Road and river authorities keep tendering for storm and flood clean-up gear, and we have nothing to offer them. I want a hydraulic rotating grapple for 18-25 t excavators that picks up logs and loose rock. Plan on 150 a year. These buyers compare written ratings, run mixed fleets and repair things in their own depots with hand tools. So aim for a middle price, with wearing parts that are quick to replace.

It has to carry 2,000 kg, including a 6 m log, and turn it without end at 8 rpm or better. The jaws should open at least 1,900 mm between the tips, shut within 5 s, and press with at least 18 kN where the tips meet. They must also hold a single 400 mm trunk. Rocks will catch on one tip only, and drivers will push down on the open tips with up to 50 kN. If a hose bursts, the load stays up. Keep it to 1,450 kg, 2.2 m from mounting pins to tips with the jaws open, and 2.5 m wide so it can ride across a truck. It works in rain, mud and grit.

It mounts rigidly on two 80 mm pins at 465 mm centres, with 325 mm clear for the excavator's stick or coupler. Oil comes from the excavator's two-way auxiliary line, 55 L/min and 210 bar at most, through ISO 16028 size 19 flat-face couplers. The cab has one spare 24 V switch. We're plate fabricators with a small machine shop. Our gear cutter stops at module 6, and we build in small lots with a few welders, so don't count on special machines.

**Design reasoning**

## What the work puts into it

- **Log:** 2,000 kg × (6 m)² / 12 = 6,000 kg m². Reaching 8 rpm in 2 s takes 2.5 kN m. Held 0.5 m off balance on a 10° slope, the log adds 1.7 kN m. The slew needs about 4.2 kN m, and slightly more for the grapple's own inertia and friction.
- **Grip:** 18 kN at a tip 1.43 m from its hinge is 25.7 kN m per jaw.
- **Push on open tips:** 50 kN acting 1.09 m from the slew axis is 55 kN m on the slew bearing.
- **One caught tip:** a single tooth may take everything its jaw can hold.

## Choosing the layout

| Choice | Taken | Alternative | Why the alternative loses |
|---|---|---|---|
| Slew bearing | Ball ring, 620 mm track | Compact rotator, about 250 mm track | 55 kN m gives a couple of 220 kN instead of 89 kN |
| Gear | Teeth inside the ring | Teeth outside | Pinion and mesh would stand out in the mud |
| Jaw drive | One cylinder per jaw | One cylinder across, above the hinges | Only 192 mm under the frame disc leaves a 120 mm lever, so about 125 mm bore, plus a link to centre the jaws |
| Tips | Replaceable teeth | Welded tips | Every change would need preheating and a welder |

The head bolts to a plate housing that holds motor, valves and swivel. The ring hangs below it, then the lower frame with both jaws. The head stands 42 mm to one side of the slew axis.

## Turning a 6 m log

A 630 mL/rev orbital motor at 120 bar drives a 16-tooth pinion in an 80-tooth ring. Module 6 is our limit, and the teeth give 5:1.

- Torque: 0.8 × 120 × 630 / (20π) × 5 = 4.8 kN m.
- Speed: 0.95 × 32 L/min / 0.63 L / 5 = 9.7 rpm.
- Tooth force: 963 N m / 48 mm = 20 kN, on a case-hardened pinion 56 mm wide.

The outer race bolts to the housing with 26 M16 screws, because four places fall under the walls. At 55 kN m the worst takes 4M/(nD) = 12 kN. The 24 inner screws take up to 17 kN each. Both are far below a preload of about 100 kN.

Trapped oil holds the slew. Above about 7 kN m (140 bar, no losses) it yields, which protects the gear when a log snags.

## Jaws that pass each other

The tips meet at about 48° of travel, but a single trunk needs more. So one jaw has two tines and the other three, staggered, and both run on to 70°. Neighbouring teeth pass with at least 55 mm between them.

Each 90/55 cylinder pushes 18 N/mm² × 6,362 mm² = 114 kN. Its lever runs from 151 mm wide open to 248 mm near where the tips meet, giving 17.2 to 28.4 kN m. A log resting at 45° on both jaws, its centre 1 m below the hinges, pushes each open with 9.8 kN × (1 + 0.098) m = 10.8 kN m. The jaws' own weight helps to shut them. The cylinders are fed in parallel, so each jaw settles on the load without a link.

A brace joins the frame webs in line with the cylinder lugs, so the two cylinders push against each other. Its middle lies 22 mm below the cylinder pins, so the disc still takes about a sixth of that push.

## Rock on one tooth

The holding valves yield at 230 bar. A force square to a tooth's face, 20 mm from its tip, then reaches 28.4 × 230/180 / 0.817 m = 44 kN.

The tooth bears on two pairs of flats 65 mm apart, and its pin only retains it. The adapter's nose sees an estimated 430 MPa, still to be tested. That settles 42CrMo4 with an induction-hardened nose and a soft end for welding.

On the middle tine the lower cross tube takes 44 × 0.833 / 0.221 = 166 kN. With its ends held, that is 166 kN × 490 mm / 8 on an 80 × 16 tube: about 230 MPa in S355.

## Pushing with open tips

At the open end the side plates land on four stop blocks with almost 4 mm of stroke left, so the push bypasses the cylinders. The blocks take 50 × 0.99 / 0.18 = about 270 kN per jaw, and the hinge about 225 kN. Shared evenly, the 70 mm hinge pin sees 112 kN × 83 mm / 33,700 mm³ = 276 MPa at its longer rear boss. If that end took it all, it would see about 550 MPa.

## Materials and processes at 150 a year

| Pieces | Material | Process | What it asks of the shape |
|---|---|---|---|
| Housing, frame and head plates | S355 | Laser or plasma cut, welded; ring seats turned afterwards | Boss holes 0.6 mm large, tube holes 1.5 mm |
| Side plates, tines, belly plates | Wear steel 450 HB | Cut, belly plates also rolled, welded with preheat | Steps and standing tube ends for fillets |
| Bosses, hinge tubes | S355 | Turned, bored in line after welding | Boring stock |
| Pins | 42CrMo4 | Turned, hardened where they run, ground | Hole for one cross bolt |
| Hinge bushes, pinion | 16MnCr5 | Turned, case hardened, ground; pinion also broached and hobbed | Grinding stock |
| Teeth, adapters | 42CrMo4 | Lost-wax cast | 750 of each a year carry a wax die |
| Guards, side box | S235 | Laser cut, folded | 12 mm inside radius |

Ring, motor, swivel, cylinders, valves, hoses and the hinges' dust seals are bought.

## Oil and one switch

With the coil off, oil goes through a two-passage swivel to both jaws at 180 bar. With it on, oil goes to the slew. The single cab switch is enough, and only the swivel crosses the endless turn. Opening sends back 55 × 6,362 / 3,986 = 88 L/min, so the main lines are DN16 and the couplers are rated at 100 L/min. A holding valve sits directly on each cylinder, with no hose between.

## Building and depot service

1. Weld head, housing, frame and jaws; bore them, then paint.
2. Bolt the ring to the frame and lower the housing onto it.
3. Drop in swivel, valve block and slew drive from above.
4. Pin on cylinders and jaws, shimming each jaw to 1 mm of end float.
5. Connect the hoses and bolt on the head, which closes the housing's top.

The swivel lifts out through a 190 mm hole while the ring stays bolted. The inner ring screws are slewed one by one under a plug and tightened there. A tooth changes by driving out one spring pin.

## Check against the brief

| Target | Verdict |
|---|---|
| 2,000 kg payload | Jaw torque met: 17.2 at the worst lever against 10.8 kN m; whole structure to be tested |
| Endless, 8 rpm | Speed met by calculation: 9.7 rpm; turning a log on a slope to be tested, as little torque is left over |
| 1,900 mm opening | Met: about 2,160 mm |
| Shut in 5 s | Met by calculation: 3.8 s |
| 18 kN at the tips | Not shown yet: 28.4 kN m / 1.43 m = 19.9 kN, which leaves about 10 % for friction in cylinders and pins. To be measured; if it falls short, the 180 bar setting or the bore must go up |
| 400 mm trunk | To be tested: remaining hole estimated at 330 mm |
| Rock on one tip | To be tested: adapter nose and lower cross tube |
| 50 kN push | To be tested: stop blocks, hinge pins, ring |
| Load stays up after a burst | To be tested: holding valve leakage |
| 1,450 kg | **Missed:** the pieces add up to an estimated 1,610 kg |
| 2.2 m pins to open tips | Met: 1.92 m |
| 2.5 m wide | Met: 2.42 m wide open |
| Mount, oil, couplers, switch | Met: 80 mm pins at 465 mm, 325 mm clear; 180 bar from 55 L/min; size 19; one 24 V coil |
| Rain, mud and grit | Seals and floor drains fitted; to be tested |
| Depot repair | Teeth need hand tools only; the rest to be tried |
| Own shop, few welders | Gear met: module 6. Casting, hardening and broaching need outside shops, still to be found; weld hours for 150 a year to be worked out |
| Middle price | Not costed; bought units, castings and welding must be priced before release |

The extra 160 kg comes off what the excavator can lift at full reach. I keep the thick plates until the single-tooth test shows where they can be thinned. Then 160 kg must come out of side plates, tines, housing and head before release, with each thinner plate worked out again for the 44 kN on one tooth and the 50 kN push. The slew has no friction brake, so it may creep on a slope as the motor leaks. A creeping log can crush a helper, so a sign beside the rating plate tells drivers to lay the log down before anyone comes within its sweep, and the manual must say the same. That hazard stays open: the creep must be measured with a full log on the 10° slope, and if the motor can't hold it, a slew brake must be added. The model still has the thick plates.

design.py (build123d, millimetres) builds the pieces and their assembly, and ends with product, the parts list, where each made piece names the folder of its shop programs. Its other words: bodies: what moves as one, the first standing still; joins: how the copies of a body hold; joints: a tree, each at 0 in the pose drawn; stops: copies that meet at the end of a range; loops: pins that close a linkage; couples: gears, screws, belts and cables; cables: drawn only; order: each copy with the way it comes from, and how far; show: about six seconds of the product at work; stands: false if it is held, hung or bolted down; mounted: what a wall, door or bench holds; part_of: the larger machine; digs: goes into the ground; carries: the load of its use; yearly: how many are made in a year; spec: the ratings, loads, sizes and flows of such a product; drives: what moves each axis; tools: tool points with their payload. Part 1 of 3:

FILE: design.py
"""Hydraulic rotating grapple for 18-25 t excavators: 3 + 2 tines, two cylinders, endless slew."""
import math
from collections import namedtuple

from build123d import *


# ---- Axes
HINGE_X, HINGE_Z = 98, 1059  # each jaw hinge, from the slew axis and the floor
JAW_OPEN, JAW_SHUT = -2, 68  # degrees from the standing pose: on the frame's stop blocks, and at the end of the stroke
BASE_PIN = (227, 101)  # cylinder's base pin, from the hinge
ROD_PIN = (737, -46)  # cylinder's rod pin, from the hinge
LEAD_IN, PIN_NOSE, RIM = 1, 3, 2  # chamfers of bores, pin ends and boss rims
PIN_PLAY, END_FLOAT = 0.15, 2  # off every pin, and along a headed pin for the spread of its weldment
CUT_PLAY, TUBE_PLAY = 0.6, 1.5  # on a laser-cut hole for a boss, and on any cut hole for a tube or bar

# ---- Slewing ring, with an internal gear
DISC_D, DISC_T, DISC_Z = 750, 30, 1251
SEAT = 2  # depth of the turned-down seats that centre both races
RING_D, RACE_H, RACE_STEP = 730, 73, 10
BALL_CIRCLE, BALL_D, RACE_GAP = 620, 28, 2  # midway between the bolt circles, with 12 of steel behind each track
SEAT_PLAY = 0.1
OUTER_CIRCLE, OUTER_SCREWS = 692, 30
INNER_CIRCLE, INNER_SCREWS = 550, 24
RING_SCREW_SINK = 18
RING_NIPPLE_ANGLE, RING_NIPPLE_UP, NIPPLE_SINK = -54, 31, 8
MODULE, PINION_TEETH, RING_TEETH, SHIFT, BACKLASH = 6, 16, 80, 0.3, 0.3
DISC_TOP = DISC_Z + DISC_T
RING_Z = DISC_TOP - SEAT
INNER_RACE_D, OUTER_RACE_BORE = BALL_CIRCLE - RACE_GAP, BALL_CIRCLE + RACE_GAP
INNER_SEAT_BORE, DRAIN_AT, DRAIN_D = 456, (0, 200), 14
GEAR_NIPPLE_ANGLE = -37  # greases the teeth from inside the service window
ACCESS_AT, ACCESS_D, ACCESS_PITCH = (0, INNER_CIRCLE / 2), 26.441, 1.814  # G3/4; each inner ring screw is slewed under it to be tightened

# ---- Housing
BASE_T = 25
BASE_Z = RING_Z + RACE_STEP + RACE_H - SEAT
BASE_TOP = BASE_Z + BASE_T
HEAD_X = 42  # the head stands this far to the right of the slew axis
WALL_Y, WALL_T, WALL_H, WALL_FOOT = 190, 20, 373, 590
END_WALL_X, END_WALL_T, SCUPPER_R = 285, 15, 35  # the floor drains at all four corners
FLANGE_L, FLANGE_W, FLANGE_T = 692, 496, 22
FLANGE_OPENING = (536, 324)
FLANGE_PITCH, FLANGE_ROW, FLANGE_BOLTS = 129, 218, 6
FLANGE_Z = BASE_TOP + WALL_H
HEAD_Z = FLANGE_Z + 2 * FLANGE_T
HOSE_WINDOW, HOSE_WINDOW_AT = (120, 80), (-165, 56)
SERVICE_WINDOW, SERVICE_WINDOW_AT = (165, 170), (108, 125)
END_WINDOW, END_WINDOW_UP = (200, 250), 143
RATING, RATING_AT, RATING_T, RATING_PITCH = (118, 90), (-160, 258), 1.5, (104, 76)
SIGN_AT = (-30, 258)  # the warning sign has the rating plate's size and holes
BOX_X, BOX_W, BOX_H, BOX_NOTCH, BOX_FLOOR_T = 435, 330, 235, 68, 15
BOX_FLOOR_R = 360  # clears the ring screws
SHEET_T, SHEET_R = 8, 12  # side box and guards
CLAMP_AT, CLAMP_TILT = (245, 269), 22
CLAMP_L, CLAMP_W, CLAMP_H, CLAMP_PITCH, CLAMP_TAP, CLAMP_SLOT = 78, 30, 45, 54, 20, 28  # the slot is 2 shallower than the hose
SUPPLY_D, SUPPLY_Y = 30, 220  # supply hose over its spiral guard
SPIRAL_WIRE, SPIRAL_PITCH, LEAD_D = 3, 14, 7
CLIP_AT, CLIP_SCREW, CLIP_TAP = (50, -146), 12, 10  # grips the lead before it leaves the housing
COUPLER_D, COUPLER_NIPPLE, COUPLER_L, PARKED = 40, 30, 130, 90  # the free hose ends lie this deep in the cross tubes

# ---- Head bracket: 80 mm pins at 465 centres and a 325 gap, for a 20 t dipper or quick coupler
HEAD_PITCH, HEAD_PIN_D, HEAD_GAP, HEAD_PIN_UP = 465, 80, 325, 155
CHEEK_T = 25
HEAD_LOBE, HEAD_SADDLE = (370, 311, 112), (0, 191, 670)  # corners and their radii
HEAD_BOSS = (165, 8, 120, WALL_Y - HEAD_GAP / 2)  # rim across and long, spigot across and long
WASHER_D, WASHER_L, PIN_HEAD_D, PIN_HEAD_L = 135, 26, 90, 10
COLLAR_D, COLLAR_L = 122, 44  # welded on the rear boss, so that its cross bolt keeps the pin from turning
HEAD_BOSS_Y = WALL_Y + HEAD_BOSS[1]
HEAD_PIN_ENDS = (-HEAD_BOSS_Y - COLLAR_L - PIN_NOSE, HEAD_BOSS_Y + WASHER_L + PIN_HEAD_L)
GREASE_D, GREASE_DEEP, GREASE_CROSS, GREASE_PAST, NIPPLE_TAP, NIPPLE_POCKET = 9, 90, 5, 3, 8, 22

# ---- Slew drive, valves and swivel
MOTOR_X = MODULE * (RING_TEETH - PINION_TEETH) / 2
MOTOR_PILOT, MOTOR_FLANGE, MOTOR_FLANGE_T, MOTOR_CIRCLE = 125, 144, 20, 160  # ISO 3019-2 four-bolt flange, 125 pilot
MOTOR_D, MOTOR_H, MOTOR_NOSE, MOTOR_PAD = 128, 265, 22, 70
LOCK_WASHER = (19.5, 13, 2.5)
JOURNAL_D, SHAFT_L, SHAFT_SHOULDER = 60, 55, 30  # the pinion sits against the shoulder, close under the motor's bearings
SPLINE_D, SPLINE_MODULE, SPLINE_TEETH, SPLINE_PLAY = 50, 2, 24, 0.1  # DIN 5480, 50 x 2 x 24; the flanks are straight
SPLINE_BORE = SPLINE_D - 2 * SPLINE_MODULE
PINION_W, ROOT_FILLET = 56, 2.5
END_WASHER_D, END_WASHER_T = 66, 6
BRAKE, BRAKE_UP, BRAKE_PITCH, BRAKE_PORTS = (50, 90, 80), 160, (68, 40), 44
VALVE, VALVE_X, VALVE_PITCH = (110, 240, 90), -205, (64, 210)
VALVE_PORT_UP, JAW_PORTS, SLEW_PORTS, BYPASS_AT = 35, 30, 82, (36, 60)
COIL_D, COIL_L, COIL_NECK, CORE_L, COIL_UP = 44, 65, 12, 85, 52  # the coil slips off its core tube inside the side box
COIL_Y = 36  # between two ring screws, so that a key reaches both
PLUG, PLUG_GLAND, BLADE, BLADE_OFF = 28, (18, 20), (0.8, 6.3, 10), 9  # EN 175301-803 form A
SWIVEL_D, SWIVEL_PILOT, SWIVEL_FLANGE, SWIVEL_FLANGE_T, SWIVEL_CIRCLE, SPINDLE_D = 130, 110, 184, 15, 160, 70
SWIVEL_H, SPINDLE_H, SWIVEL_FLATS, SWIVEL_FOOT, SWIVEL_DROP, SWIVEL_PORTS, SWIVEL_PORT_DOWN = 209, 169, 116, 76, 90, 22, 63
SWIVEL_GROOVES, GROOVE_D, GROOVE_W = (140, 100), 82, 20  # one for each line
FEED_R, RISE_AT = 53, (15, 11)  # the barrel's drillings pass 5 outside the grooves, and the spindle's 9 inside its skin
SWIVEL_HOLE = SWIVEL_FLANGE + 6  # the swivel and its screws come out through the housing's floor
COVER, COVER_T, COVER_PITCH, COVER_FLOAT = 226, 10, (180, 180), 0.5
SEAL_T, SEAL_SQUEEZE = 3, 0.5
O_RING, O_RING_SEAT = (12, 2.5), 1.9
# Ports of ISO 228 and their fittings, for compact hose SAE 100R19 (280 bar).
Bore = namedtuple("Bore", "port deep flats way tube ferrule hose")
MAIN = Bore(26.44, 16, 32, 14, 22, 33, 24)  # G3/4 and DN16, bend radius 100: from the couplers to the swivel
BRANCH = Bore(20.96, 14, 27, 10, 18, 28, 20)  # G1/2 and DN12, bend radius 90: to each cylinder and to the motor
PORT_PITCH, FITTING_L, ADAPTER_HEX, NUT_L, FERRULE_L, ELBOW_LEG = 1.814, 76, 12, 21, 36, 62

# ---- Lower frame
FRAME_Y = 335  # outer face of the cheeks
FRAME_TOP, FRAME_WAIST, FRAME_BELOW = 148, 192, 84
HINGE_D = 70
HINGE_BOSS, HINGE_LOCK_BOSS = (122, 25, 100, 27.5), (122, 44, 100, 27.5)
HINGE_PIN_ENDS = (-FRAME_Y - HINGE_LOCK_BOSS[1] - PIN_NOSE, FRAME_Y + HINGE_BOSS[1] + PIN_NOSE)
HINGE_BOLT_TILT, REAR_GREASE_OFF = 45, 19
TIE_D, TIE_DOWN, TIE_L = 55, 41, 2 * FRAME_Y + 10
WEB_X, WEB_T, WEB_H, WEB_HOLE, WEB_HOLE_AT = 150, 20, 105, 50, (140, 60)
WEB_DEEP, WEB_BELLY = 135, (145, 178)  # the web is deeper between the jaw's side plates
BRACE_T, BRACE_UP, BRACE_WAIST = 25, 10, (55, 32)
STOP_TOP, STOP_BACK, STOP_ARC = 147, 100, (10, 22)  # a stop block bears on these degrees of a side plate's neck
GROMMET_D, GROMMET_BORE, GROMMET_LIP = 56, 32, 4
CYLINDER_PIN_D, EYE_D, EYE_W = 60, 100, 110
LUG_Y, LUG_R = EYE_W / 2 + 2, 70
LUG_BOSS = (100, 40, 84, CHEEK_T)
BASE_PIN_END = LUG_Y + CHEEK_T + LUG_BOSS[1] + PIN_NOSE
LUG_BOLT_Y = LUG_Y + CHEEK_T + LUG_BOSS[1] / 2

# ---- Jaws; places are taken from the hinge, corners are (x, z, radius)
TINE_T, SIDE_T, PACKER_T, BELLY_T = 35, 25, 40, 10
NARROW_Y, WIDE_Y = 187, 245  # inner faces of the two-tine and the three-tine jaw's side plates
ROOT_R = 74
NECK, HUMP, SHOULDER, BACK = (165, ROOT_R, 260), (345, 182, 150), (824, 10, 220), (1120, -463, 860)
HEEL, THROAT, GRIP = (118, -152, 85), (235, -108, 300), (809, -108, 592)
TINE_HEAD = [(881, -443, GRIP[2]), (712, -228, 130), (712, -88, 92), (885, -88, 80)]
SIDE_END, SIDE_END_TILT = (950, -435), 27  # where side plates and packers end behind the outer tines
PACKER_STEP, PACKER_WEB = 12, 18  # a packer stands back from tine and side plate, to seat a fillet on each
CROSS_TUBES, CROSS_D, CROSS_WALL, CROSS_OUT = [(794, -152), (920, -334)], 80, 16, 16
BELLY_CENTRE, BELLY_R, BELLY_FROM, BELLY_ARC = (330, -700), 602, 100, 44
GUARD_FROM, GUARD_L, GUARD_TOP, GUARD_H, GUARD_SKIRT = 68, 286, 200, 50, 55
SHIM_T = 2  # picked from 1 to 3 at assembly, to leave the jaw 1 of end float
HINGE_TUBE_D, HINGE_TUBE_BORE, HINGE_TUBE_L = 110, 76, 610
BUSH_D, BUSH_L, BUSH_PRESS, BUSH_SEAT, BUSH_GROOVE, WIPER_L = 85, 70, 0.09, 80, (6, 1.5), 8
ROD_BOLT_Y, ROD_BOLT_TILT = 112, 80
ROD_RELIEF = (CYLINDER_PIN_D + 2, 90)  # a rod boss bears on its pin next to the eye only
ROD_HEAD_D, ROD_HEAD_L = 72, 4  # the head covers the spigot that centres the boss in the side plate
ROD_LUG_Y, ROD_LUG_W = LUG_Y + 4, 152
SEAM, TOOTH_TILT = (1007, -816), 12  # middle of the tooth's mouth, and its lean inward
TOOTH_W, TOOTH_TIP_W, TOOTH_DEEP, TOOTH_L, TOOTH_STRAIGHT = 68, 56, 110, 248, 130
ADAPTER_H, ADAPTER_IN, ADAPTER_OUT, ADAPTER_TOP_W, ADAPTER_LEG = 45, 69, 64, 64, 85
TENON_W, TENON_L, MORTISE = 82, 20, (90, 22, 37)  # the tine's end stands between the adapter's cheeks
NOSE_W, NOSE_DEEP, NOSE_L, NOSE_TIP, NOSE_PLAY, NOSE_ROOT = 44, 80, 88, (-21, 11), 0.3, 3
NOSE_FLAT = 23  # parallel flats at root and tip take the tooth's bending, and the nose's end its thrust
MOUTH_GAP = 2  # the tooth never bears on the adapter's shoulder
TOOTH_PIN_D, TOOTH_PIN_L, TOOTH_PIN_AT = 20, 65, (-2, -33)
TOOTH_HOLE_D, TOOTH_HOLE_OFF = 22, 0.75  # the pin only keeps the tooth from sliding off

# ---- Cylinders
BORE, ROD_D, BARREL_D, CAP_FROM, CAP_TO, PISTON_L, GLAND_L = 90, 55, 110, 58, 80, 48, 58
STROKE = 280  # almost 4 are left when the jaw meets its stop blocks
RECESS_D, RECESS_L, PORT_BEHIND = 82, 4, 8  # each port opens into a recess in cap or gland, beyond the piston's reach
HOLD, HOLD_X, HOLD_PAD, HOLD_PITCH, HOLD_WAYS = (80, 90, 44), 145, 64, (60, 50), 20
JAW_BAR, JAW_RELIEF_BAR, JAW_FLOW = 180, 230, 55  # flows in L/min
SLEW_BAR, SLEW_RELIEF_BAR, SLEW_FLOW, MOTOR_CC = 120, 140, 32, 630


def turned(point, angle, about=(0, 0)):
    """A point of a plate, turned anticlockwise and laid off from another."""
    c, s = math.cos(math.radians(angle)), math.sin(math.radians(angle))
    return (about[0] + point[0] * c - point[1] * s, about[1] + point[0] * s + point[1] * c)


def heading(a, b):
    return math.degrees(math.atan2(b[1] - a[1], b[0] - a[0]))


def pin_centres(jaw_angle):
    return math.dist(BASE_PIN, turned(ROD_PIN, -jaw_angle))


def lever(jaw_angle):
    """The cylinder's arm about the hinge."""
    x, z = turned(ROD_PIN, -jaw_angle)
    return abs(BASE_PIN[0] * z - BASE_PIN[1] * x) / pin_centres(jaw_angle)


CLOSED, SWEPT = pin_centres(JAW_SHUT) - STROKE, pin_centres(JAW_SHUT) - pin_centres(JAW_OPEN)
DRAWN_OUT = pin_centres(0) - CLOSED
CYLINDER_TILT = heading(BASE_PIN, ROD_PIN)
BARREL_END = CAP_TO + PISTON_L + STROKE + GLAND_L
TENON = [(TENON_W / 2, ADAPTER_H, 3), (TENON_W / 2, ADAPTER_H - TENON_L, 4)]
TINE_END = [(*turned(c[:2], -TOOTH_TILT, SEAM), *c[2:]) for c in ((ADAPTER_OUT, ADAPTER_H), *TENON, *[(-x, y, r) for x, y, r in TENON[::-1]], (-ADAPTER_IN, ADAPTER_H, 3))]
OUTER_TINE_Y = WIDE_Y + SIDE_T + PACKER_T
# The four places that fall under the housing walls stay empty.
OUTER_ANGLES = [360 * k / OUTER_SCREWS for k in range(OUTER_SCREWS)]
OUTER_HOLES = [p for p in (turned((OUTER_CIRCLE / 2, 0), a) for a in OUTER_ANGLES) if not WALL_Y - WALL_T - 20 < abs(p[1]) < WALL_Y + 20]
GEAR_NIPPLE_AT = turned((MODULE * RING_TEETH / 2, 0), GEAR_NIPPLE_ANGLE)
CLIP_HOLE = (CLIP_AT[0], CLIP_AT[1] + CLIP_SCREW)
INNER_HOLES = [turned((INNER_CIRCLE / 2, 0), 360 * (k + 0.5) / INNER_SCREWS) for k in range(INNER_SCREWS)]
MOTOR_HOLES = [turned((MOTOR_CIRCLE / 2, 0), 45 + 90 * k) for k in range(4)]
SWIVEL_HOLES = [turned((SWIVEL_CIRCLE / 2, 0), 60 * k) for k in range(6)]
FLANGE_HOLES = [((k - (FLANGE_BOLTS - 1) / 2) * FLANGE_PITCH, s * FLANGE_ROW) for s in (-1, 1) for k in range(FLANGE_BOLTS)]
CLEARANCE = {3: 3.4, 4: 4.5, 8: 9, 10: 11, 12: 13.5, 16: 17.5, 20: 22}
PITCH = {3: 0.5, 4: 0.7, 5: 0.8, 8: 1.25, 10: 1.5, 12: 1.75, 16: 2, 20: 2.5}
UP, DOWN = (Align.CENTER, Align.CENTER, Align.MIN), (Align.CENTER, Align.CENTER, Align.MAX)


def four(pitch, at=(0, 0)):
    return [(at[0] + a * pitch[0] / 2, at[1] + b * pitch[1] / 2) for a, b in ((-1, -1), (1, -1), (1, 1), (-1, 1))]


def outline(*corners):
    """A face through corners (x, y) or (x, y, radius)."""
    if sum(a[0] * b[1] - b[0] * a[1] for a, b in zip(corners, corners[1:] + corners[:1])) < 0:
        corners = corners[::-1]
    with BuildSketch() as sketch:
        with BuildLine():
            FilletPolyline(*[c[:2] for c in corners], radius=[c[2] if len(c) > 2 else 0 for c in corners], close=True)
        make_face()
    return sketch.sketch


def both_sides(*corners):
    """The corners and their mirror images, once round."""
    return [*corners, *[(-c[0], *c[1:]) for c in corners[::-1] if c[0]]]


def half_section(*points):
    """The half section (radius, z) of a round piece."""
    with BuildSketch(Plane.XZ) as sketch:
        Polygon(*points, align=None)
    return sketch.sketch


def bore_line(d, z0, z1):
    """A through bore with both lead-ins, from z1 down to z0."""
    r = d / 2
    return [(r + LEAD_IN, z1), (r, z1 - LEAD_IN), (r, z0 + LEAD_IN), (r + LEAD_IN, z0)]


def rim_line(d, z0, z1, edge):
    """An outside diameter with both edges chamfered, from z0 up to z1."""
    r = d / 2
    return [(r - edge, z0), (r, z0 + edge), (r, z1 - edge), (r - edge, z1)]


def tube_holes(d, *centres):
    """Cut holes with room for the torch's scatter; a tube lies in the bottom of its holes while it is welded."""
    with BuildSketch() as sketch:
        with Locations(*[(x, y + TUBE_PLAY / 2) for x, y in centres]):
            Circle((d + TUBE_PLAY) / 2 + 0.02)
    return sketch.sketch


def across(z):
    """The plane whose normal is the axis of a cross bolt at z."""
    return Plane.YZ.shift_origin((0, 0, z))


def gear(teeth, addendum, dedendum, thinner, root_fillet=0):
    """An involute outline of 20 degrees, with a tooth on +x."""
    pitch_r, pressure = MODULE * teeth / 2, math.radians(20)
    base_r, tip_r, root_r = pitch_r * math.cos(pressure), pitch_r + MODULE * (addendum + SHIFT), pitch_r - MODULE * (dedendum - SHIFT)
    thick = MODULE * (math.pi / 2 + 2 * SHIFT * math.tan(pressure)) - thinner

    def half_angle(r):
        at = math.acos(min(base_r / r, 1))
        return math.degrees(thick / 2 / pitch_r + math.tan(pressure) - pressure - math.tan(at) + at)

    start = max(base_r, root_r)
    radii = [start + (tip_r - start) * (k / 5) ** 1.5 for k in range(6)]
    with BuildSketch() as sketch:
        with BuildLine():
            for k in range(teeth):
                mid, step = 360 * k / teeth, 360 / teeth
                rise, fall = ([turned((r, 0), mid + side * half_angle(r)) for r in radii] for side in (-1, 1))
                feet = [turned((root_r, 0), mid + a) for a in (-half_angle(start), half_angle(start), step / 2, step - half_angle(start))]
                Spline(*rise)
                ThreePointArc(rise[-1], turned((tip_r, 0), mid), fall[-1])
                Spline(*fall)
                ThreePointArc(*feet[1:])
                if root_r < base_r:
                    Line(feet[0], rise[0])
                    Line(fall[0], feet[1])
        make_face()
        if root_fillet:
            fillet([v for v in sketch.vertices() if math.hypot(v.X, v.Y) < root_r + 0.01], root_fillet)
    return sketch.sketch


def spline(minor, major, play=0.0):
    """The outline of a spline of 30 degrees, with a tooth on +x."""
    pitch_r = SPLINE_MODULE * SPLINE_TEETH / 2
    flank = [(r, (math.pi * SPLINE_MODULE / 2 + play) / 2 - (r - pitch_r) * math.tan(math.radians(30))) for r in (minor / 2, major / 2)]
    tooth = [(r, -w) for r, w in flank] + flank[::-1]
    return [turned(p, 360 * k / SPLINE_TEETH) for k in range(SPLINE_TEETH) for p in tooth]


# ================= Bosses, collars and pins
def boss_line(rim_d, rim_l, spigot_d, spigot_l):
    r, s = rim_d / 2, spigot_d / 2
    return [(s - LEAD_IN, -spigot_l), (s, LEAD_IN - spigot_l), (s, 0), (r, 0), (r, rim_l - RIM), (r - RIM, rim_l)]


def boss(sizes, bore, bolt=None):
    """A weld-in boss; its rim bears on the plate at z = 0."""
    with BuildPart() as part:
        revolve(half_section(*boss_line(*sizes), *bore_line(bore, -sizes[3], sizes[1])), Axis.Z)
        if bolt:
            with Locations(across(sizes[1] / 2)):
                Hole(CLEARANCE[bolt] / 2)
    return part.part


def rod_boss_line(inner_y, plate_t):
    """From the cylinder's eye out to the end of the spigot."""
    length = inner_y - LUG_Y
    return [*rim_line(EYE_D, 0, length, RIM)[:2], (EYE_D / 2, length), (ROD_HEAD_D / 2, length), *rim_line(ROD_HEAD_D, length, length + plate_t, LEAD_IN)[2:]]


def sleeve(outside, bore, bolt=None, bolt_z=0, relief=None):
    """relief: (diameter, z) of a clearance bore from the high end."""
    length = outside[-1][1]
    inside = bore_line(bore, 0, length)
    if relief:
        inside[:2] = [*bore_line(relief[0], 0, length)[:2], (relief[0] / 2, relief[1]), (bore / 2, relief[1])]
    with BuildPart() as part:
        revolve(half_section(*outside, *inside), Axis.Z)
        if bolt:
            with Locations(across(bolt_z)):
                Hole(CLEARANCE[bolt] / 2)
    return part.part


def pin_line(d, z0, z1, head=None):
    """A pin's outside from z0 up to z1, where its head is, if it has one."""
    line = rim_line(d - PIN_PLAY, z0, z1, PIN_NOSE)
    if head:
        r, under = head[0] / 2, z1 - head[1]
        line[2:] = [(line[1][0], under), (r, under), (r, z1 - LEAD_IN), (r - LEAD_IN, z1)]
    return line


def pin(line, bolt, bolt_z, grease=()):
    """grease: (end z, way in, offset, pocket depth, drilled depth) of each way from a nipple to the journal."""
    with BuildPart() as part:
        revolve(half_section((0, line[0][1]), *line, (0, line[-1][1])), Axis.Z)
        with Locations(across(bolt_z)):
            Hole(CLEARANCE[bolt] / 2)
        for end, way, off, pocket, deep in grease:
            with Locations(Plane((0, off, end), z_dir=(0, 0, -way))):
                Hole(GREASE_D / 2, deep)
                Hole(5, pocket + NIPPLE_TAP)  # M10x1
                if pocket:
                    Hole(NIPPLE_POCKET / 2, pocket)
            with Locations(Plane((0, off, end + way * (deep - GREASE_PAST)), z_dir=(0, 1, 0))):
                Cylinder(GREASE_CROSS / 2, line[1][0], align=UP, mode=Mode.SUBTRACT)
    return part.part


HEAD_PIN_LINE = pin_line(HEAD_PIN_D, *HEAD_PIN_ENDS, head=(PIN_HEAD_D, PIN_HEAD_L))
HEAD_PIN_GREASE = [(HEAD_PIN_ENDS[1], -1, 0, NIPPLE_SINK, GREASE_DEEP + NIPPLE_SINK)]
HEAD_BOLT_Y = HEAD_BOSS_Y + COLLAR_L / 2
HINGE_PIN_LINE = pin_line(HINGE_D, *HINGE_PIN_ENDS)
GROOVE_Y = HINGE_TUBE_L / 2 - BUSH_SEAT + BUSH_L / 2  # each grease way opens under its bush's groove
HINGE_PIN_GREASE = [(end, way, off, pocket, abs(end) - GROOVE_Y + GREASE_PAST) for end, way, off, pocket in ((HINGE_PIN_ENDS[1], -1, 0, NIPPLE_SINK), (HINGE_PIN_ENDS[0], 1, REAR_GREASE_OFF, 0))]
HINGE_BOLT_Y = FRAME_Y + HINGE_LOCK_BOSS[1] / 2
BASE_PIN_LINE = pin_line(CYLINDER_PIN_D, -BASE_PIN_END, BASE_PIN_END)
NARROW_PIN_LINE, WIDE_PIN_LINE = (pin_line(CYLINDER_PIN_D, -y - PIN_NOSE, y + END_FLOAT / 2 + ROD_HEAD_L, head=(ROD_HEAD_D, ROD_HEAD_L)) for y in (NARROW_Y + TINE_T, WIDE_Y + SIDE_T))


def make_head_boss():
    return boss(HEAD_BOSS, HEAD_PIN_D)


def make_hinge_boss():
    return boss(HINGE_BOSS, HINGE_D)


def make_hinge_lock_boss():
    return boss(HINGE_LOCK_BOSS, HINGE_D, 16)


def make_lug_boss():
    return boss(LUG_BOSS, CYLINDER_PIN_D, 12)


def make_head_washer():
    return sleeve(rim_line(WASHER_D, 0, WASHER_L, RIM), HEAD_PIN_D)


def make_head_collar():
    return sleeve(rim_line(COLLAR_D, 0, COLLAR_L, RIM), HEAD_PIN_D, 16, COLLAR_L / 2)


def make_narrow_rod_boss():
    return sleeve(rod_boss_line(NARROW_Y, TINE_T), CYLINDER_PIN_D, 12, ROD_BOLT_Y - LUG_Y, ROD_RELIEF)


def make_wide_rod_boss():
    return sleeve(rod_boss_line(WIDE_Y, SIDE_T), CYLINDER_PIN_D, 12, ROD_BOLT_Y - LUG_Y, ROD_RELIEF)


def make_head_pin():
    return pin(HEAD_PIN_LINE, 16, -HEAD_BOLT_Y, HEAD_PIN_GREASE)


def make_hinge_pin():
    return pin(HINGE_PIN_LINE, 16, -HINGE_BOLT_Y, HINGE_PIN_GREASE)


def make_base_pin():
    return pin(BASE_PIN_LINE, 12, -LUG_BOLT_Y)


def make_narrow_rod_pin():
    return pin(NARROW_PIN_LINE, 12, -ROD_BOLT_Y)


def make_wide_rod_pin():
    return pin(WIDE_PIN_LINE, 12, -ROD_BOLT_Y)


# ================= Head bracket
def flange(opening=None):
    with BuildPart() as part:
        with BuildSketch():
            RectangleRounded(FLANGE_L, FLANGE_W, 6)
            with Locations(*FLANGE_HOLES):
                Circle(CLEARANCE[20] / 2, mode=Mode.SUBTRACT)
            if opening:
                with Locations((-HEAD_X, 0)):
                    RectangleRounded(*opening, 20, mode=Mode.SUBTRACT)
        extrude(amount=FLANGE_T)
    return part.part


def make_head_plate():
    return flange()


def make_head_cheek():
    with BuildPart() as part:
        with BuildSketch():
            add(outline(*both_sides((FLANGE_L / 2, 0), HEAD_LOBE, HEAD_SADDLE)))
            with Locations((0, HEAD_PIN_UP)), GridLocations(HEAD_PITCH, 0, 2, 1):
                Circle((HEAD_BOSS[2] + CUT_PLAY) / 2, mode=Mode.SUBTRACT)
        extrude(amount=CHEEK_T)
    return part.part


# ================= Housing
def make_top_flange():
    return flange(FLANGE_OPENING)


def wall(front):
    with BuildPart() as part:
        with BuildSketch():
            Polygon((-WALL_FOOT / 2, 0), (WALL_FOOT / 2, 0), (HEAD_X + FLANGE_L / 2, WALL_H), (HEAD_X - FLANGE_L / 2, WALL_H), align=None)
            with Locations(HOSE_WINDOW_AT):
                RectangleRounded(*HOSE_WINDOW, 12, mode=Mode.SUBTRACT)
            if front:
                with Locations(SERVICE_WINDOW_AT):
                    RectangleRounded(*SERVICE_WINDOW, 20, mode=Mode.SUBTRACT)
        extrude(amount=WALL_T)
        if front:
            with Locations(*[(*p, WALL_T) for spot in (RATING_AT, SIGN_AT) for p in four(RATING_PITCH, spot)]):
                CounterBoreHole(3.3 / 2, 2, 9, 12)  # M4
    return part.part


def make_front_wall():
    return wall(True)


def make_rear_wall():
    return wall(False)


def end_wall(window):
    with BuildPart() as part:
        with BuildSketch():
            Rectangle(2 * (WALL_Y - WALL_T), WALL_H, align=(Align.CENTER, Align.MIN))
            with GridLocations(2 * (WALL_Y - WALL_T), 0, 2, 1):
                Circle(SCUPPER_R, mode=Mode.SUBTRACT)
            if window:
                with Locations((0, END_WINDOW_UP)):
                    RectangleRounded(*END_WINDOW, 20, mode=Mode.SUBTRACT)
        extrude(amount=END_WALL_T)
    return part.part


def make_valve_end_wall():
    return end_wall(True)


def make_motor_end_wall():
    return end_wall(False)


def make_housing_base():
    with BuildPart() as part:
        Cylinder(RING_D / 2, BASE_T, align=UP)
        with BuildSketch():  # the outer race's seat; what stands inside it is its spigot
            Circle(RING_D / 2)
            Circle((OUTER_RACE_BORE - SEAT_PLAY) / 2, mode=Mode.SUBTRACT)
        extrude(amount=SEAT, mode=Mode.SUBTRACT)
        Hole(SWIVEL_HOLE / 2)
        with Locations(*OUTER_HOLES):
            Hole(CLEARANCE[16] / 2)
        with Locations((MOTOR_X, 0)):
            Hole(MOTOR_PILOT / 2)
            with Locations(*MOTOR_HOLES):
                Hole(6)  # M12
        with Locations(*four(VALVE_PITCH, (VALVE_X, 0)), *four(COVER_PITCH), GEAR_NIPPLE_AT):
            Hole(5)  # M10; M10x1 for the nipple
        with Locations(ACCESS_AT):
            Hole(ACCESS_D / 2)
        with Locations((*CLIP_HOLE, BASE_T)):
            CounterBoreHole(4.2 / 2, 2.5, CLIP_TAP, CLIP_TAP + 4)  # M5
    return part.part


def make_box_floor():
    with BuildPart() as part:
        with BuildSketch():
            add(outline((-BOX_X, -BOX_W / 2, SHEET_R + SHEET_T), (0, -BOX_W / 2), (0, BOX_W / 2), (-BOX_X, BOX_W / 2, SHEET_R + SHEET_T)))
            Circle(BOX_FLOOR_R, mode=Mode.SUBTRACT)
        extrude(amount=BOX_FLOOR_T)
    return part.part


def make_side_box():
    """Shields the valve's coil. Its face lies on z = 0, and y is its height."""
    half, deep, outer = BOX_W / 2, BOX_X - END_WALL_X, SHEET_R + SHEET_T
    with BuildPart() as part:
        with BuildSketch(Plane.XZ):
            add(outline(*both_sides((half, 0, outer), (half, deep), (half - SHEET_T, deep), (half - SHEET_T, SHEET_T, SHEET_R))))
        extrude(amount=-BOX_H)
        with GridLocations(BOX_W, 0, 2, 1):  # the notches run right through the bends
            Box(2 * (outer + SHEET_T), 2 * BOX_NOTCH, 2 * deep, mode=Mode.SUBTRACT)
    return part.part


def make_rating_plate():
    with BuildPart() as part:
        with BuildSketch():
            RectangleRounded(*RATING, 3)
            with Locations(*four(RATING_PITCH)):
                Circle(CLEARANCE[4] / 2, mode=Mode.SUBTRACT)
        extrude(amount=RATING_T)
    return part.part


def make_warning_sign():
    """Tells the driver to lay the log down before anyone comes within its sweep."""
    return make_rating_plate()


def make_clamp_block():
    with BuildPart() as part:
        Box(CLAMP_W, CLAMP_L, CLAMP_H, align=UP)
        with Locations((0, 0, CLAMP_H)):
            Box(CLAMP_W, SUPPLY_D, CLAMP_SLOT, align=DOWN, mode=Mode.SUBTRACT)
            with GridLocations(0, CLAMP_PITCH, 1, 2):
                CounterBoreHole(3.4, 4, CLAMP_TAP, CLAMP_TAP + 4)  # M8
    return part.part


def make_clamp_cap():
    with BuildPart() as part:
        with BuildSketch():
            RectangleRounded(CLAMP_W, CLAMP_L, 3)
            with GridLocations(0, CLAMP_PITCH, 1, 2):
                Circle(CLEARANCE[8] / 2, mode=Mode.SUBTRACT)
        extrude(amount=SHEET_T)
    return part.part


def swivel_lid(thickness, play):
    with BuildPart() as part:
        with BuildSketch(mode=Mode.PRIVATE) as barrel:
            Circle(SWIVEL_D / 2 + play)
            Rectangle(COVER, SWIVEL_FLATS + 2 * play, mode=Mode.INTERSECT)
        with BuildSketch():
            RectangleRounded(COVER, COVER, 20)
            add(barrel.sketch, mode=Mode.SUBTRACT)
            with Locations(*four(COVER_PITCH)):
                Circle(CLEARANCE[10] / 2, mode=Mode.SUBTRACT)
        extrude(amount=thickness)
    return part.part


def make_swivel_cover():
    """Shuts the floor, and holds the swivel's barrel by its flats, loosely, so that it takes no side load."""
    return swivel_lid(COVER_T, COVER_FLOAT)


def make_swivel_seal():
    """Lies under the cover and hugs the barrel: it keeps water and grit out of the gear."""
    return swivel_lid(SEAL_T, -SEAL_SQUEEZE)


HUB_SPLINE = spline(SPLINE_BORE - 1, SPLINE_D, SPLINE_PLAY)


def make_pinion():
    with BuildPart() as part:
        extrude(gear(PINION_TEETH, 1, 1.25, BACKLASH, ROOT_FILLET), PINION_W)
        revolve(half_section((0, 0), (0, PINION_W), *bore_line(SPLINE_BORE, 0, PINION_W)), Axis.Z, mode=Mode.SUBTRACT)
        with BuildSketch():
            Polygon(*HUB_SPLINE, align=None)
        extrude(amount=PINION_W, mode=Mode.SUBTRACT)
    return part.part


def flat_ring(d, bore, thickness):
    with BuildPart() as part:
        Cylinder(d / 2, thickness, align=UP)
        Hole(bore / 2)
    return part.part


def make_end_washer():
    return flat_ring(END_WASHER_D, CLEARANCE[12], END_WASHER_T)


# ================= Lower frame
def make_frame_disc():
    with BuildPart() as part:
        Cylinder(DISC_D / 2, DISC_T, align=UP)
        with BuildSketch(Plane.XY.offset(DISC_T)):  # the inner race's seat
            Circle((INNER_RACE_D + SEAT_PLAY) / 2)
            Circle(INNER_SEAT_BORE / 2, mode=Mode.SUBTRACT)
        extrude(amount=-SEAT, mode=Mode.SUBTRACT)
        Hole(SWIVEL_PILOT / 2)
        with Locations(*INNER_HOLES):
            Hole(8)  # M16
        with Locations(*SWIVEL_HOLES):
            Hole(5)  # M10
        with Locations(DRAIN_AT):
            Hole(DRAIN_D / 2)
    return part.part


def make_frame_cheek():
    with BuildPart() as part:
        with BuildSketch():
            add(outline(*both_sides((FRAME_TOP, DISC_Z - HINGE_Z), (FRAME_WAIST, -FRAME_BELOW, 80))))
            add(outline(*both_sides((0, 44, 25), (112, 116, 30), (80, 161, 28))), mode=Mode.SUBTRACT)  # window
            with GridLocations(2 * HINGE_X, 0, 2, 1):
                Circle((HINGE_BOSS[2] + CUT_PLAY) / 2, mode=Mode.SUBTRACT)
            add(tube_holes(TIE_D, (0, -TIE_DOWN)), mode=Mode.SUBTRACT)
        extrude(amount=CHEEK_T)
    return part.part


def make_tie_bar():
    with BuildPart() as part:
        Cylinder(TIE_D / 2, TIE_L)
    return part.part


def make_frame_web():
    with BuildPart() as part:
        with BuildSketch():
            end = FRAME_Y - CHEEK_T
            add(outline(*both_sides((end, 0), (end, -WEB_H), (WEB_BELLY[1], -WEB_H, 40), (WEB_BELLY[0], -WEB_DEEP, 30))))
            with Locations((0, -WEB_HOLE_AT[1])), GridLocations(2 * WEB_HOLE_AT[0], 0, 2, 1):
                Circle(WEB_HOLE / 2, mode=Mode.SUBTRACT)
        extrude(amount=WEB_T)
    return part.part


def make_frame_brace():
    """Joins the webs in line with the lugs, so that the cylinders push against each other and not against disc and ring. Its waist lets a spanner by."""
    end, side, (x, y) = WEB_X - WEB_T, LUG_Y + CHEEK_T, BRACE_WAIST
    with BuildPart() as part:
        extrude(outline(*both_sides((x, -y, 40), (end - 15, -side, 10), (end, -side), (end, side), (end - 15, side, 10), (x, y, 40))), BRACE_T)
    return part.part


def make_cylinder_lug():
    top, back = DISC_Z - HINGE_Z - BASE_PIN[1], WEB_X - HINGE_X - BASE_PIN[0]
    with BuildPart() as part:
        with BuildSketch():
            add(outline((back, top), (back, top - WEB_DEEP), (-LUG_R / 2, -LUG_R, 100), (LUG_R + 14, -LUG_R, LUG_R - 5), (LUG_R / 2, top)))
            Circle((LUG_BOSS[2] + CUT_PLAY) / 2, mode=Mode.SUBTRACT)
        extrude(amount=CHEEK_T)
    return part.part


def make_stop_block():
    """Stands in the corner of disc and web. The open jaw's neck lands on it, so that a push on the tips goes past the cylinder."""
    top, back, radius = DISC_Z - HINGE_Z, WEB_X - HINGE_X, NECK[2]
    centre = (NECK[0] - radius * math.tan(math.radians(heading(NECK, HUMP)) / 2), NECK[1] + radius)
    heel, toe = (turned(turned((0, -radius), a, centre), -JAW_OPEN) for a in STOP_ARC)
    with BuildPart() as part:
        with BuildSketch():
            with BuildLine():
                Polyline(toe, (STOP_TOP, top), (back, top), (back, top - STOP_BACK), heel)
                RadiusArc(heel, toe, -radius)
            make_face()
        extrude(amount=CHEEK_T)
    return part.part


# ================= Jaws
def jaw_outline():
    root = ROOT_R - 1
    return outline((-ROOT_R, ROOT_R, root), NECK, HUMP, SHOULDER, BACK, *TINE_END, GRIP, THROAT, HEEL, (20, -ROOT_R, 30), (-ROOT_R, -ROOT_R, root))


def tine_outline():
    return outline(BACK, *TINE_END, *TINE_HEAD)


def shortened(shape):
    """An outline that ends behind the outer tine."""
    with BuildSketch() as sketch:
        add(shape)
        with Locations(Location(SIDE_END, SIDE_END_TILT)):
            Rectangle(600, 600, align=(Align.CENTER, Align.MAX), mode=Mode.SUBTRACT)
        fillet(sketch.vertices().sort_by_distance((*SIDE_END, 0))[:2], 45)
    return sketch.sketch


def packer_outline():
    with BuildSketch() as sketch:
        add(shortened(tine_outline()))
        offset(amount=-PACKER_STEP)
        with Locations(CROSS_TUBES[0]):
            Circle(CROSS_D / 2 + PACKER_WEB)
    return sketch.sketch


def jaw_plate(shape, thickness, hinged=False):
    """A plate on both cross tubes. hinged: it takes hinge tube and rod boss too."""
    with BuildPart() as part:
        with BuildSketch():
            add(shape)
            add(tube_holes(CROSS_D, *CROSS_TUBES), mode=Mode.SUBTRACT)
            if hinged:
                add(tube_holes(HINGE_TUBE_D, (0, 0)), mode=Mode.SUBTRACT)
                add(tube_holes(ROD_HEAD_D, ROD_PIN), mode=Mode.SUBTRACT)
        extrude(amount=thickness)
    return part.part


def make_long_side_plate():
    return jaw_plate(jaw_outline(), TINE_T, hinged=True)


def make_short_side_plate():
    return jaw_plate(shortened(jaw_outline()), SIDE_T, hinged=True)


def make_tine():
    return jaw_plate(tine_outline(), TINE_T)


def make_tine_packer():
    return jaw_plate(packer_outline(), PACKER_T)


def make_rod_lug():
    """Ties a rod boss to the upper cross tube, next to the cylinder's eye."""
    ends = (ROD_PIN, CROSS_TUBES[0])
    with BuildPart() as part:
        with BuildSketch():
            with Locations((Vector(ends[0]) + Vector(ends[1])) / 2):
                SlotCenterToCenter(math.dist(*ends), ROD_LUG_W, rotation=heading(*ends))
            add(tube_holes(EYE_D, ends[0]), mode=Mode.SUBTRACT)
            add(tube_holes(CROSS_D, ends[1]), mode=Mode.SUBTRACT)
        extrude(amount=CHEEK_T)
    return part.part


NARROW_TUBE_L, WIDE_TUBE_L = 2 * (NARROW_Y + TINE_T + CROSS_OUT), 2 * (OUTER_TINE_Y + TINE_T + CROSS_OUT)  # every end stands out for its fillet


def cross_tube(length):
    with BuildPart() as part:
        Cylinder(CROSS_D / 2, length)
        Hole(CROSS_D / 2 - CROSS_WALL)
    return part.part


def make_narrow_cross_tube():
    return cross_tube(NARROW_TUBE_L)


def make_wide_cross_tube():
    return cross_tube(WIDE_TUBE_L)


def make_hinge_tube():
    end, seat = HINGE_TUBE_L / 2, BUSH_D / 2
    inside = [(seat + LEAD_IN, end), (seat, end - LEAD_IN), (seat, end - BUSH_SEAT), (HINGE_TUBE_BORE / 2, end - BUSH_SEAT)]
    with BuildPart() as part:
        revolve(half_section(*rim_line(HINGE_TUBE_D, -end, end, LEAD_IN), *inside, *[(r, -z) for r, z in inside[::-1]]), Axis.Z)
    return part.part


def make_hinge_bush():
    wide, deep = BUSH_GROOVE
    with BuildPart() as part:
        revolve(half_section(*rim_line(BUSH_D + BUSH_PRESS, 0, BUSH_L, LEAD_IN), *bore_line(HINGE_D, 0, BUSH_L)), Axis.Z)
        with Locations((0, 0, BUSH_L / 2)):
            Cylinder(HINGE_D / 2 + deep, wide, mode=Mode.SUBTRACT)  # grease groove
    return part.part


def make_hinge_shim():
    return flat_ring(HINGE_TUBE_D, HINGE_D + 1, SHIM_T)


def belly(inner_y):
    """Rolled up from z = 0."""
    with BuildPart() as part:
        with BuildSketch(Plane.YZ):
            Rectangle(2 * inner_y, BELLY_T, align=(Align.CENTER, Align.MIN))
        revolve(axis=Axis((0, 0, BELLY_R + BELLY_T), (0, -1, 0)), revolution_arc=BELLY_ARC)
    return part.part


def make_narrow_belly_plate():
    return belly(NARROW_Y)


def make_wide_belly_plate():
    return belly(WIDE_Y)


def guard_line(inner_y):
    """Half of a guard's outside, as it lies on the brake: crown, eave and the skirt's end."""
    return [(GUARD_TOP / 2, 0), (inner_y, GUARD_H), (inner_y, GUARD_H + GUARD_SKIRT)]


def guard(inner_y):
    crown, eave, hem = guard_line(inner_y)
    slope, outer = math.radians(heading(crown, eave)), SHEET_R + SHEET_T
    crown_in = (crown[0] - SHEET_T * math.tan(slope / 2), SHEET_T)
    eave_in = (eave[0] - SHEET_T, eave[1] + SHEET_T * math.tan(math.pi / 4 - slope / 2))
    with BuildPart() as part:
        with BuildSketch(Plane.XZ):
            add(outline(*both_sides((*crown, outer), (*eave, outer), hem, (eave_in[0], hem[1]), (*eave_in, SHEET_R), (*crown_in, SHEET_R))))
        extrude(amount=-GUARD_L)
    return part.part


def make_narrow_guard():
    return guard(NARROW_Y)


def make_wide_guard():
    return guard(WIDE_Y)


def nose(play=0.0):
    """What a tooth sits on: a wedge between two pairs of flats."""
    inner, outer = ([(root, 0), (root, -NOSE_FLAT, 10), (tip, NOSE_FLAT - NOSE_L, 10), (tip, -NOSE_L, 6)]
                    for root, tip in ((-NOSE_DEEP / 2 - play, NOSE_TIP[0] - play), (NOSE_DEEP / 2 + play, NOSE_TIP[1] + play)))
    with BuildPart() as part:
        extrude(outline(*inner, *outer[::-1]), NOSE_W / 2 + play, both=True)
        fillet([e for e in part.edges() if abs(e.center().Z) > NOSE_W / 4 and e.center().Y < -1], 4 + play)
    return part.part


POCKET_MOUTH = [size + 2 * (NOSE_PLAY + NOSE_ROOT + LEAD_IN) for size in (NOSE_DEEP, NOSE_W)]


def pocket():
    """The hollow of a tooth; its mouth is flared round the nose's root."""
    with BuildPart() as part:
        add(nose(NOSE_PLAY))
        with BuildSketch(Plane.XZ):
            RectangleRounded(*POCKET_MOUTH, 3 * NOSE_ROOT)
        extrude(amount=2 * NOSE_ROOT, taper=45)
    return part.part


def mortise():
    """The hollow between an adapter's cheeks."""
    length, deep, wide = MORTISE
    with BuildPart() as part:
        with BuildSketch(Plane.XZ.offset(-ADAPTER_H)):
            RectangleRounded(length, wide, 2)
        extrude(amount=deep)
        fillet(part.faces().sort_by(Axis.Y)[0].edges(), 1.5)
    return part.part


def adapter_casting():
    half, foot = TOOTH_DEEP / 2, (-ADAPTER_IN, ADAPTER_H)
    lean = heading(TINE_END[-1], GRIP) + TOOTH_TILT  # the leg lies on the tine's gripping edge
    leg = [turned(p, lean, foot) for p in ((ADAPTER_LEG, 0), (ADAPTER_LEG, 7), (0, 12))]
    with BuildPart() as part:
        extrude(outline((-half, 0), (half, 0), (ADAPTER_OUT, ADAPTER_H), (*foot, 2), leg[0], (*leg[1], 3), (*leg[2], 20)), TOOTH_W / 2, both=True)
        with BuildSketch(Plane.ZY):
            add(outline(*both_sides((TOOTH_W / 2, 0), (TOOTH_W / 2, 8), (ADAPTER_TOP_W / 2, ADAPTER_H), (ADAPTER_TOP_W / 2, 3 * ADAPTER_H))))
        extrude(amount=2 * TOOTH_DEEP, both=True, mode=Mode.INTERSECT)
        add(nose())
        fillet([e for e in part.edges() if abs(e.center().Y) < 0.01 and abs(e.center().X) < half - 1 and abs(e.center().Z) < TOOTH_W / 2 - 1], NOSE_ROOT)
        add(mortise(), mode=Mode.SUBTRACT)
    return part.part


def make_tooth_adapter():
    with BuildPart() as part:
        add(adapter_casting())
        with Locations(TOOTH_PIN_AT):
            Hole(TOOTH_PIN_D / 2)
    return part.part


def make_tooth():
    half = TOOTH_DEEP / 2
    with BuildPart() as part:
        extrude(outline((-half, -MOUTH_GAP), (-half, -10, 40), (-11, -TOOTH_L, 8), (8, -TOOTH_L, 8), (15, -145, 250), (half, -14, 40), (half, -MOUTH_GAP)), TOOTH_W / 2, both=True)
        with BuildSketch(Plane.ZY):
            add(outline(*both_sides((TOOTH_W / 2, 0), (TOOTH_W / 2, -TOOTH_STRAIGHT), (TOOTH_TIP_W / 2, -TOOTH_L - 1))))
        extrude(amount=TOOTH_DEEP, both=True, mode=Mode.INTERSECT)
        add(pocket(), mode=Mode.SUBTRACT)
        with Locations((TOOTH_PIN_AT[0], TOOTH_PIN_AT[1] - TOOTH_HOLE_OFF)):
            Hole(TOOTH_HOLE_D / 2)
    return part.part


# ================= Bought units; their spools, poppets, seals and gerotor are left solid
def oil_way(*points, d=BRANCH.way):
    """Drillings from point to point."""
    with BuildPart() as part:
        for a, b in zip(points, points[1:]):
            with Locations(Plane((Vector(a) + Vector(b)) / 2, z_dir=Vector(b) - Vector(a))):
                Cylinder(d / 2, math.dist(a, b))
        with Locations(*points[1:-1] or points[-1:]):
            Sphere(d / 2 + 0.5)
    return part.part


def make_inner_race():
    with BuildPart() as part:
        Cylinder(INNER_RACE_D / 2, RACE_H, align=UP)
        with Locations((0, 0, (RACE_H + RACE_STEP) / 2)):
            Torus(BALL_CIRCLE / 2, BALL_D / 2)  # the row of balls
        extrude(gear(RING_TEETH, 1.25, 1, -BACKLASH), RACE_H, mode=Mode.SUBTRACT)
        with Locations(*[(*p, RACE_H) for p in INNER_HOLES]):
            CounterBoreHole(CLEARANCE[16] / 2, 13, RING_SCREW_SINK)
    return part.part


def ring_nipple_seat(k):
    out = Vector(turned((1, 0), RING_NIPPLE_ANGLE + 180 * k))
    return Plane(out * (RING_D / 2 - NIPPLE_SINK) + Vector(0, 0, RING_NIPPLE_UP), z_dir=out)


def make_outer_race():
    with BuildPart() as part:
        revolve(half_section(*rim_line(RING_D, 0, RACE_H, LEAD_IN), *bore_line(OUTER_RACE_BORE, 0, RACE_H)), Axis.Z)
        with Locations((0, 0, (RACE_H - RACE_STEP) / 2)):
            Torus(BALL_CIRCLE / 2, BALL_D / 2 + 0.05, mode=Mode.SUBTRACT)
        with Locations(*[(*p, RACE_H) for p in OUTER_HOLES]):
            Hole(8, 36)  # M16
        with Locations(*[ring_nipple_seat(k) for k in range(2)]):
            Cylinder(NIPPLE_POCKET / 2, NIPPLE_SINK, align=UP, mode=Mode.SUBTRACT)
            Hole(5, NIPPLE_TAP)
            Hole(2, (RING_D - BALL_CIRCLE) / 2 - NIPPLE_SINK)
    return part.part


def make_slew_motor():
    """The flange bears on z = 0; the port face looks to -x."""
    with BuildPart() as part:
        with BuildSketch():
            RectangleRounded(MOTOR_FLANGE, MOTOR_FLANGE, 15)
            with Locations(*MOTOR_HOLES):
                Circle(CLEARANCE[12] / 2, mode=Mode.SUBTRACT)
        extrude(amount=MOTOR_FLANGE_T)
        r, pilot = MOTOR_D / 2, MOTOR_PILOT / 2 - 0.03
        revolve(half_section((0, -MOTOR_NOSE), (38, -MOTOR_NOSE), (44, -8), (pilot - LEAD_IN, -8), (pilot, LEAD_IN - 8), (pilot, MOTOR_FLANGE_T), (52, 34), (52, 55),
                             (r, 68), (r, MOTOR_H - 30), (r - 6, MOTOR_H - 30), (r - 6, MOTOR_H - 6), (r - 12, MOTOR_H), (0, MOTOR_H)), Axis.Z)
        with Locations((0, 0, BRAKE_UP)):
            Box(MOTOR_PAD, BRAKE[1], BRAKE[2], align=(Align.MAX, Align.CENTER, Align.CENTER))
        with Locations((0, 0, MOTOR_H)), PolarLocations(38, 4, 45):  # tie bolts of the gerotor
            Cylinder(9, 8, align=UP)
        with Locations((0, 0, -MOTOR_NOSE)):
            Hole(JOURNAL_D / 2 + 0.1, 60)
        with Locations(*[Plane((-MOTOR_PAD, y, z), z_dir=(-1, 0, 0)) for y, z in four(BRAKE_PITCH, (0, BRAKE_UP))]):
            Hole(4, 16)  # M8
        for s in (-1, 1):
            add(oil_way((-MOTOR_PAD, s * BRAKE_PORTS / 2, BRAKE_UP), (-MOTOR_PAD / 2, s * BRAKE_PORTS / 2, BRAKE_UP)), mode=Mode.SUBTRACT)
    return part.part


SHAFT_END, PINION_END = -SHAFT_SHOULDER - SHAFT_L, -SHAFT_SHOULDER - PINION_W


def make_motor_shaft():
    tip, root = (d - 0.2 * SPLINE_MODULE for d in (SPLINE_D, SPLINE_BORE))
    with BuildPart() as part:
        with BuildSketch(Plane.XY.offset(SHAFT_END)):
            Polygon(*spline(root - 0.2, tip), align=None)
        extrude(amount=SHAFT_L)
        with Locations((0, 0, SHAFT_END)):
            Cone(root / 2 - LEAD_IN, root / 2 - LEAD_IN + SHAFT_L, SHAFT_L, align=UP, mode=Mode.INTERSECT)  # lead-in
            Hole(6, 28)  # M12
        with Locations((0, 0, -SHAFT_SHOULDER)):
            Cylinder(JOURNAL_D / 2, SHAFT_SHOULDER + 59.9 - MOTOR_NOSE, align=UP)
    return part.part

# Each port is a plane on the unit's face, looking out; an elbow on it points along its x.
# Both elbows of a jaw hose aim at the cylinder's base pin, so that the hose bends in one plane and keeps its length.
AIM = (HINGE_X + BASE_PIN[0] - SWIVEL_PORTS, HINGE_Z + BASE_PIN[1] - DISC_TOP + SWIVEL_PORT_DOWN)
BRAKE_PORT_LIST = [Plane((-BRAKE[0] / 2, s * BRAKE_PORTS / 2, BRAKE[2] / 2)) for s in (-1, 1)]
SLEW_PORT_LIST, JAW_PORT_LIST = ([Plane((0, s * y, VALVE[2])) for s in (-1, 1)] for y in (SLEW_PORTS, JAW_PORTS))
SUPPLY_PORT_LIST = [Plane((0, s * VALVE[1] / 2, VALVE_PORT_UP), x_dir=(1, 0, 0), z_dir=(0, s, 0)) for s in (-1, 1)]
SWIVEL_INLET_LIST = [Plane((0, s * JAW_PORTS, SWIVEL_H)) for s in (-1, 1)]
SWIVEL_OUTLET_LIST = [Plane((a * SWIVEL_PORTS, s * SWIVEL_FOOT / 2, -SWIVEL_PORT_DOWN), x_dir=(a * AIM[0], 0, AIM[1]), z_dir=(0, s, 0)) for a in (1, -1) for s in (-a, a)]
HOLD_PORT_LIST = [Plane((0, s * HOLD[1] / 2, HOLD[2] / 2), x_dir=(-HOLD_X, 0, -HOLD_PAD - HOLD[2] / 2), z_dir=(0, s, 0)) for s in (-1, 1)]
BRAKE_SEATS = [Plane((0, s * BRAKE_PORTS / 2, 0), z_dir=(1, 0, 0)) for s in (-1, 1)]
HOLD_SEATS = [Plane((s * HOLD_WAYS, 0, 0), z_dir=(0, 0, -1)) for s in (-1, 1)]


def make_brake_valve():
    """Crossover reliefs and brake spool; its face x = 0 seals on the motor's ports with two O-rings."""
    with BuildPart() as part:
        Box(*BRAKE, align=(Align.MAX, Align.CENTER, Align.CENTER))
        with BuildSketch(Plane.XZ), Locations((-BRAKE[0] / 2, 0)):
            RegularPolygon(14, 6)
        extrude(amount=BRAKE[1] / 2 + 28, both=True)  # relief cartridges
        with Locations(*BRAKE_PORT_LIST):
            Hole(BRANCH.port / 2, BRANCH.deep)
        with Locations(*[across(z).shift_origin((0, y, z)) for y, z in four(BRAKE_PITCH)]):
            Hole(CLEARANCE[8] / 2)
        with Locations(*BRAKE_SEATS):
            Hole(O_RING[0] / 2 + O_RING[1], O_RING_SEAT)
        for x, y, z in (port.origin for port in BRAKE_PORT_LIST):
            add(oil_way((x, y, z), (x, y, 0), (0, y, 0)), mode=Mode.SUBTRACT)
    return part.part


SOCKET = Plane((-VALVE[0] / 2 - COIL_NECK - COIL_L + 22, COIL_Y, COIL_UP + COIL_D / 2 + 6))


def blades(play=0.0):
    """Two poles, and the earth blade that keys the plug."""
    with BuildPart() as part:
        with PolarLocations(BLADE_OFF, 3, 0, 270):
            Box(*[size + play for size in BLADE], align=UP)
    return part.part


def make_coil_plug():
    with BuildPart() as part:
        with BuildSketch():
            RectangleRounded(PLUG, PLUG, 3)
        extrude(amount=PLUG)
        with BuildSketch(Plane.XZ.offset(PLUG / 2)), Locations((0, PLUG / 2)):
            RegularPolygon(PLUG_GLAND[0] / 2, 6, major_radius=False)
        extrude(amount=PLUG_GLAND[1])
        add(blades(0.1), mode=Mode.SUBTRACT)
        Hole(CLEARANCE[3] / 2)
    return part.part


def make_valve_block():
    with BuildPart() as part:
        Box(*VALVE, align=UP)
        with Locations(Plane((-VALVE[0] / 2, COIL_Y, COIL_UP), z_dir=(-1, 0, 0))):
            Cylinder(13, CORE_L, align=UP)  # core tube
            with Locations((0, 0, COIL_NECK)):
                Cylinder(COIL_D / 2, COIL_L, align=UP)  # coil
        with Locations(SOCKET):
            Box(PLUG, PLUG, 14, align=DOWN)
            add(blades())
            Cylinder(1.5, 9, align=DOWN, mode=Mode.SUBTRACT)  # M3
        with BuildSketch(across(COIL_UP).offset(VALVE[0] / 2)), GridLocations(2 * SLEW_PORTS, 0, 2, 1):
            RegularPolygon(15, 6)
        extrude(amount=22)  # reducing and relief cartridges
        with BuildSketch(across(BYPASS_AT[1]).offset(VALVE[0] / 2)), GridLocations(2 * JAW_PORTS, 0, 2, 1):
            RegularPolygon(13, 6)
        extrude(amount=12)  # bypass checks
        with Locations(*SLEW_PORT_LIST):
            Hole(BRANCH.port / 2, BRANCH.deep)
        with Locations(*JAW_PORT_LIST, *SUPPLY_PORT_LIST):
            Hole(MAIN.port / 2, MAIN.deep)
        with Locations(*four(VALVE_PITCH)):
            Hole(CLEARANCE[10] / 2)
        for s in (-1, 1):  # with the coil off, the spool lets the oil to the jaws and shuts the slew ports
            add(oil_way((0, s * VALVE[1] / 2, VALVE_PORT_UP), (0, s * JAW_PORTS, VALVE_PORT_UP), (0, s * JAW_PORTS, VALVE[2]), d=MAIN.way), mode=Mode.SUBTRACT)
            x, z = BYPASS_AT  # round the spool, from a jaw line back to its supply line
            add(oil_way((0, s * JAW_PORTS, z), (x, s * JAW_PORTS, z), (x, s * JAW_PORTS, VALVE_PORT_UP), (0, s * JAW_PORTS, VALVE_PORT_UP)), mode=Mode.SUBTRACT)
            add(oil_way((0, s * SLEW_PORTS, VALVE[2]), (0, s * SLEW_PORTS, COIL_UP), (0, s * (JAW_PORTS + 20), COIL_UP)), mode=Mode.SUBTRACT)
    return part.part


def make_swivel_spindle():
    """Turns with the frame; its flange bears on z = 0."""
    pilot, top = SWIVEL_PILOT / 2 - 0.03, SPINDLE_H
    with BuildPart() as part:
        revolve(half_section((0, -DISC_T), (pilot - LEAD_IN, -DISC_T), (pilot, LEAD_IN - DISC_T), (pilot, 0), (SWIVEL_FLANGE / 2, 0), (SWIVEL_FLANGE / 2, SWIVEL_FLANGE_T),
                             (SPINDLE_D / 2, SWIVEL_FLANGE_T), (SPINDLE_D / 2, top - 8), (SPINDLE_D / 2 + 5, top - 8), (SPINDLE_D / 2 + 5, top), (0, top)), Axis.Z)
        Box(SWIVEL_FOOT, SWIVEL_FOOT, SWIVEL_DROP, align=DOWN)
        with Locations(*SWIVEL_HOLES):
            Hole(CLEARANCE[10] / 2)
        with Locations(*SWIVEL_OUTLET_LIST):
            Hole(BRANCH.port / 2, BRANCH.deep)
        x, y, z = SWIVEL_PORTS, SWIVEL_FOOT / 2 - BRANCH.deep - 8, -SWIVEL_PORT_DOWN
        for s, groove, cross in zip((-1, 1), SWIVEL_GROOVES, (z + 18, z - 16)):  # each groove feeds two opposite outlets
            add(oil_way((x, s * SWIVEL_FOOT / 2, z), (x, s * y, z), (x, s * y, cross), (-x, -s * y, cross), (-x, -s * y, z), (-x, -s * SWIVEL_FOOT / 2, z)), mode=Mode.SUBTRACT)
            rise = (s * RISE_AT[0], RISE_AT[1])
            add(oil_way((*rise, cross - BRANCH.way / 2 - 1), (*rise, groove), (s * SPINDLE_D / 2, rise[1], groove), d=MAIN.way), mode=Mode.SUBTRACT)
    return part.part
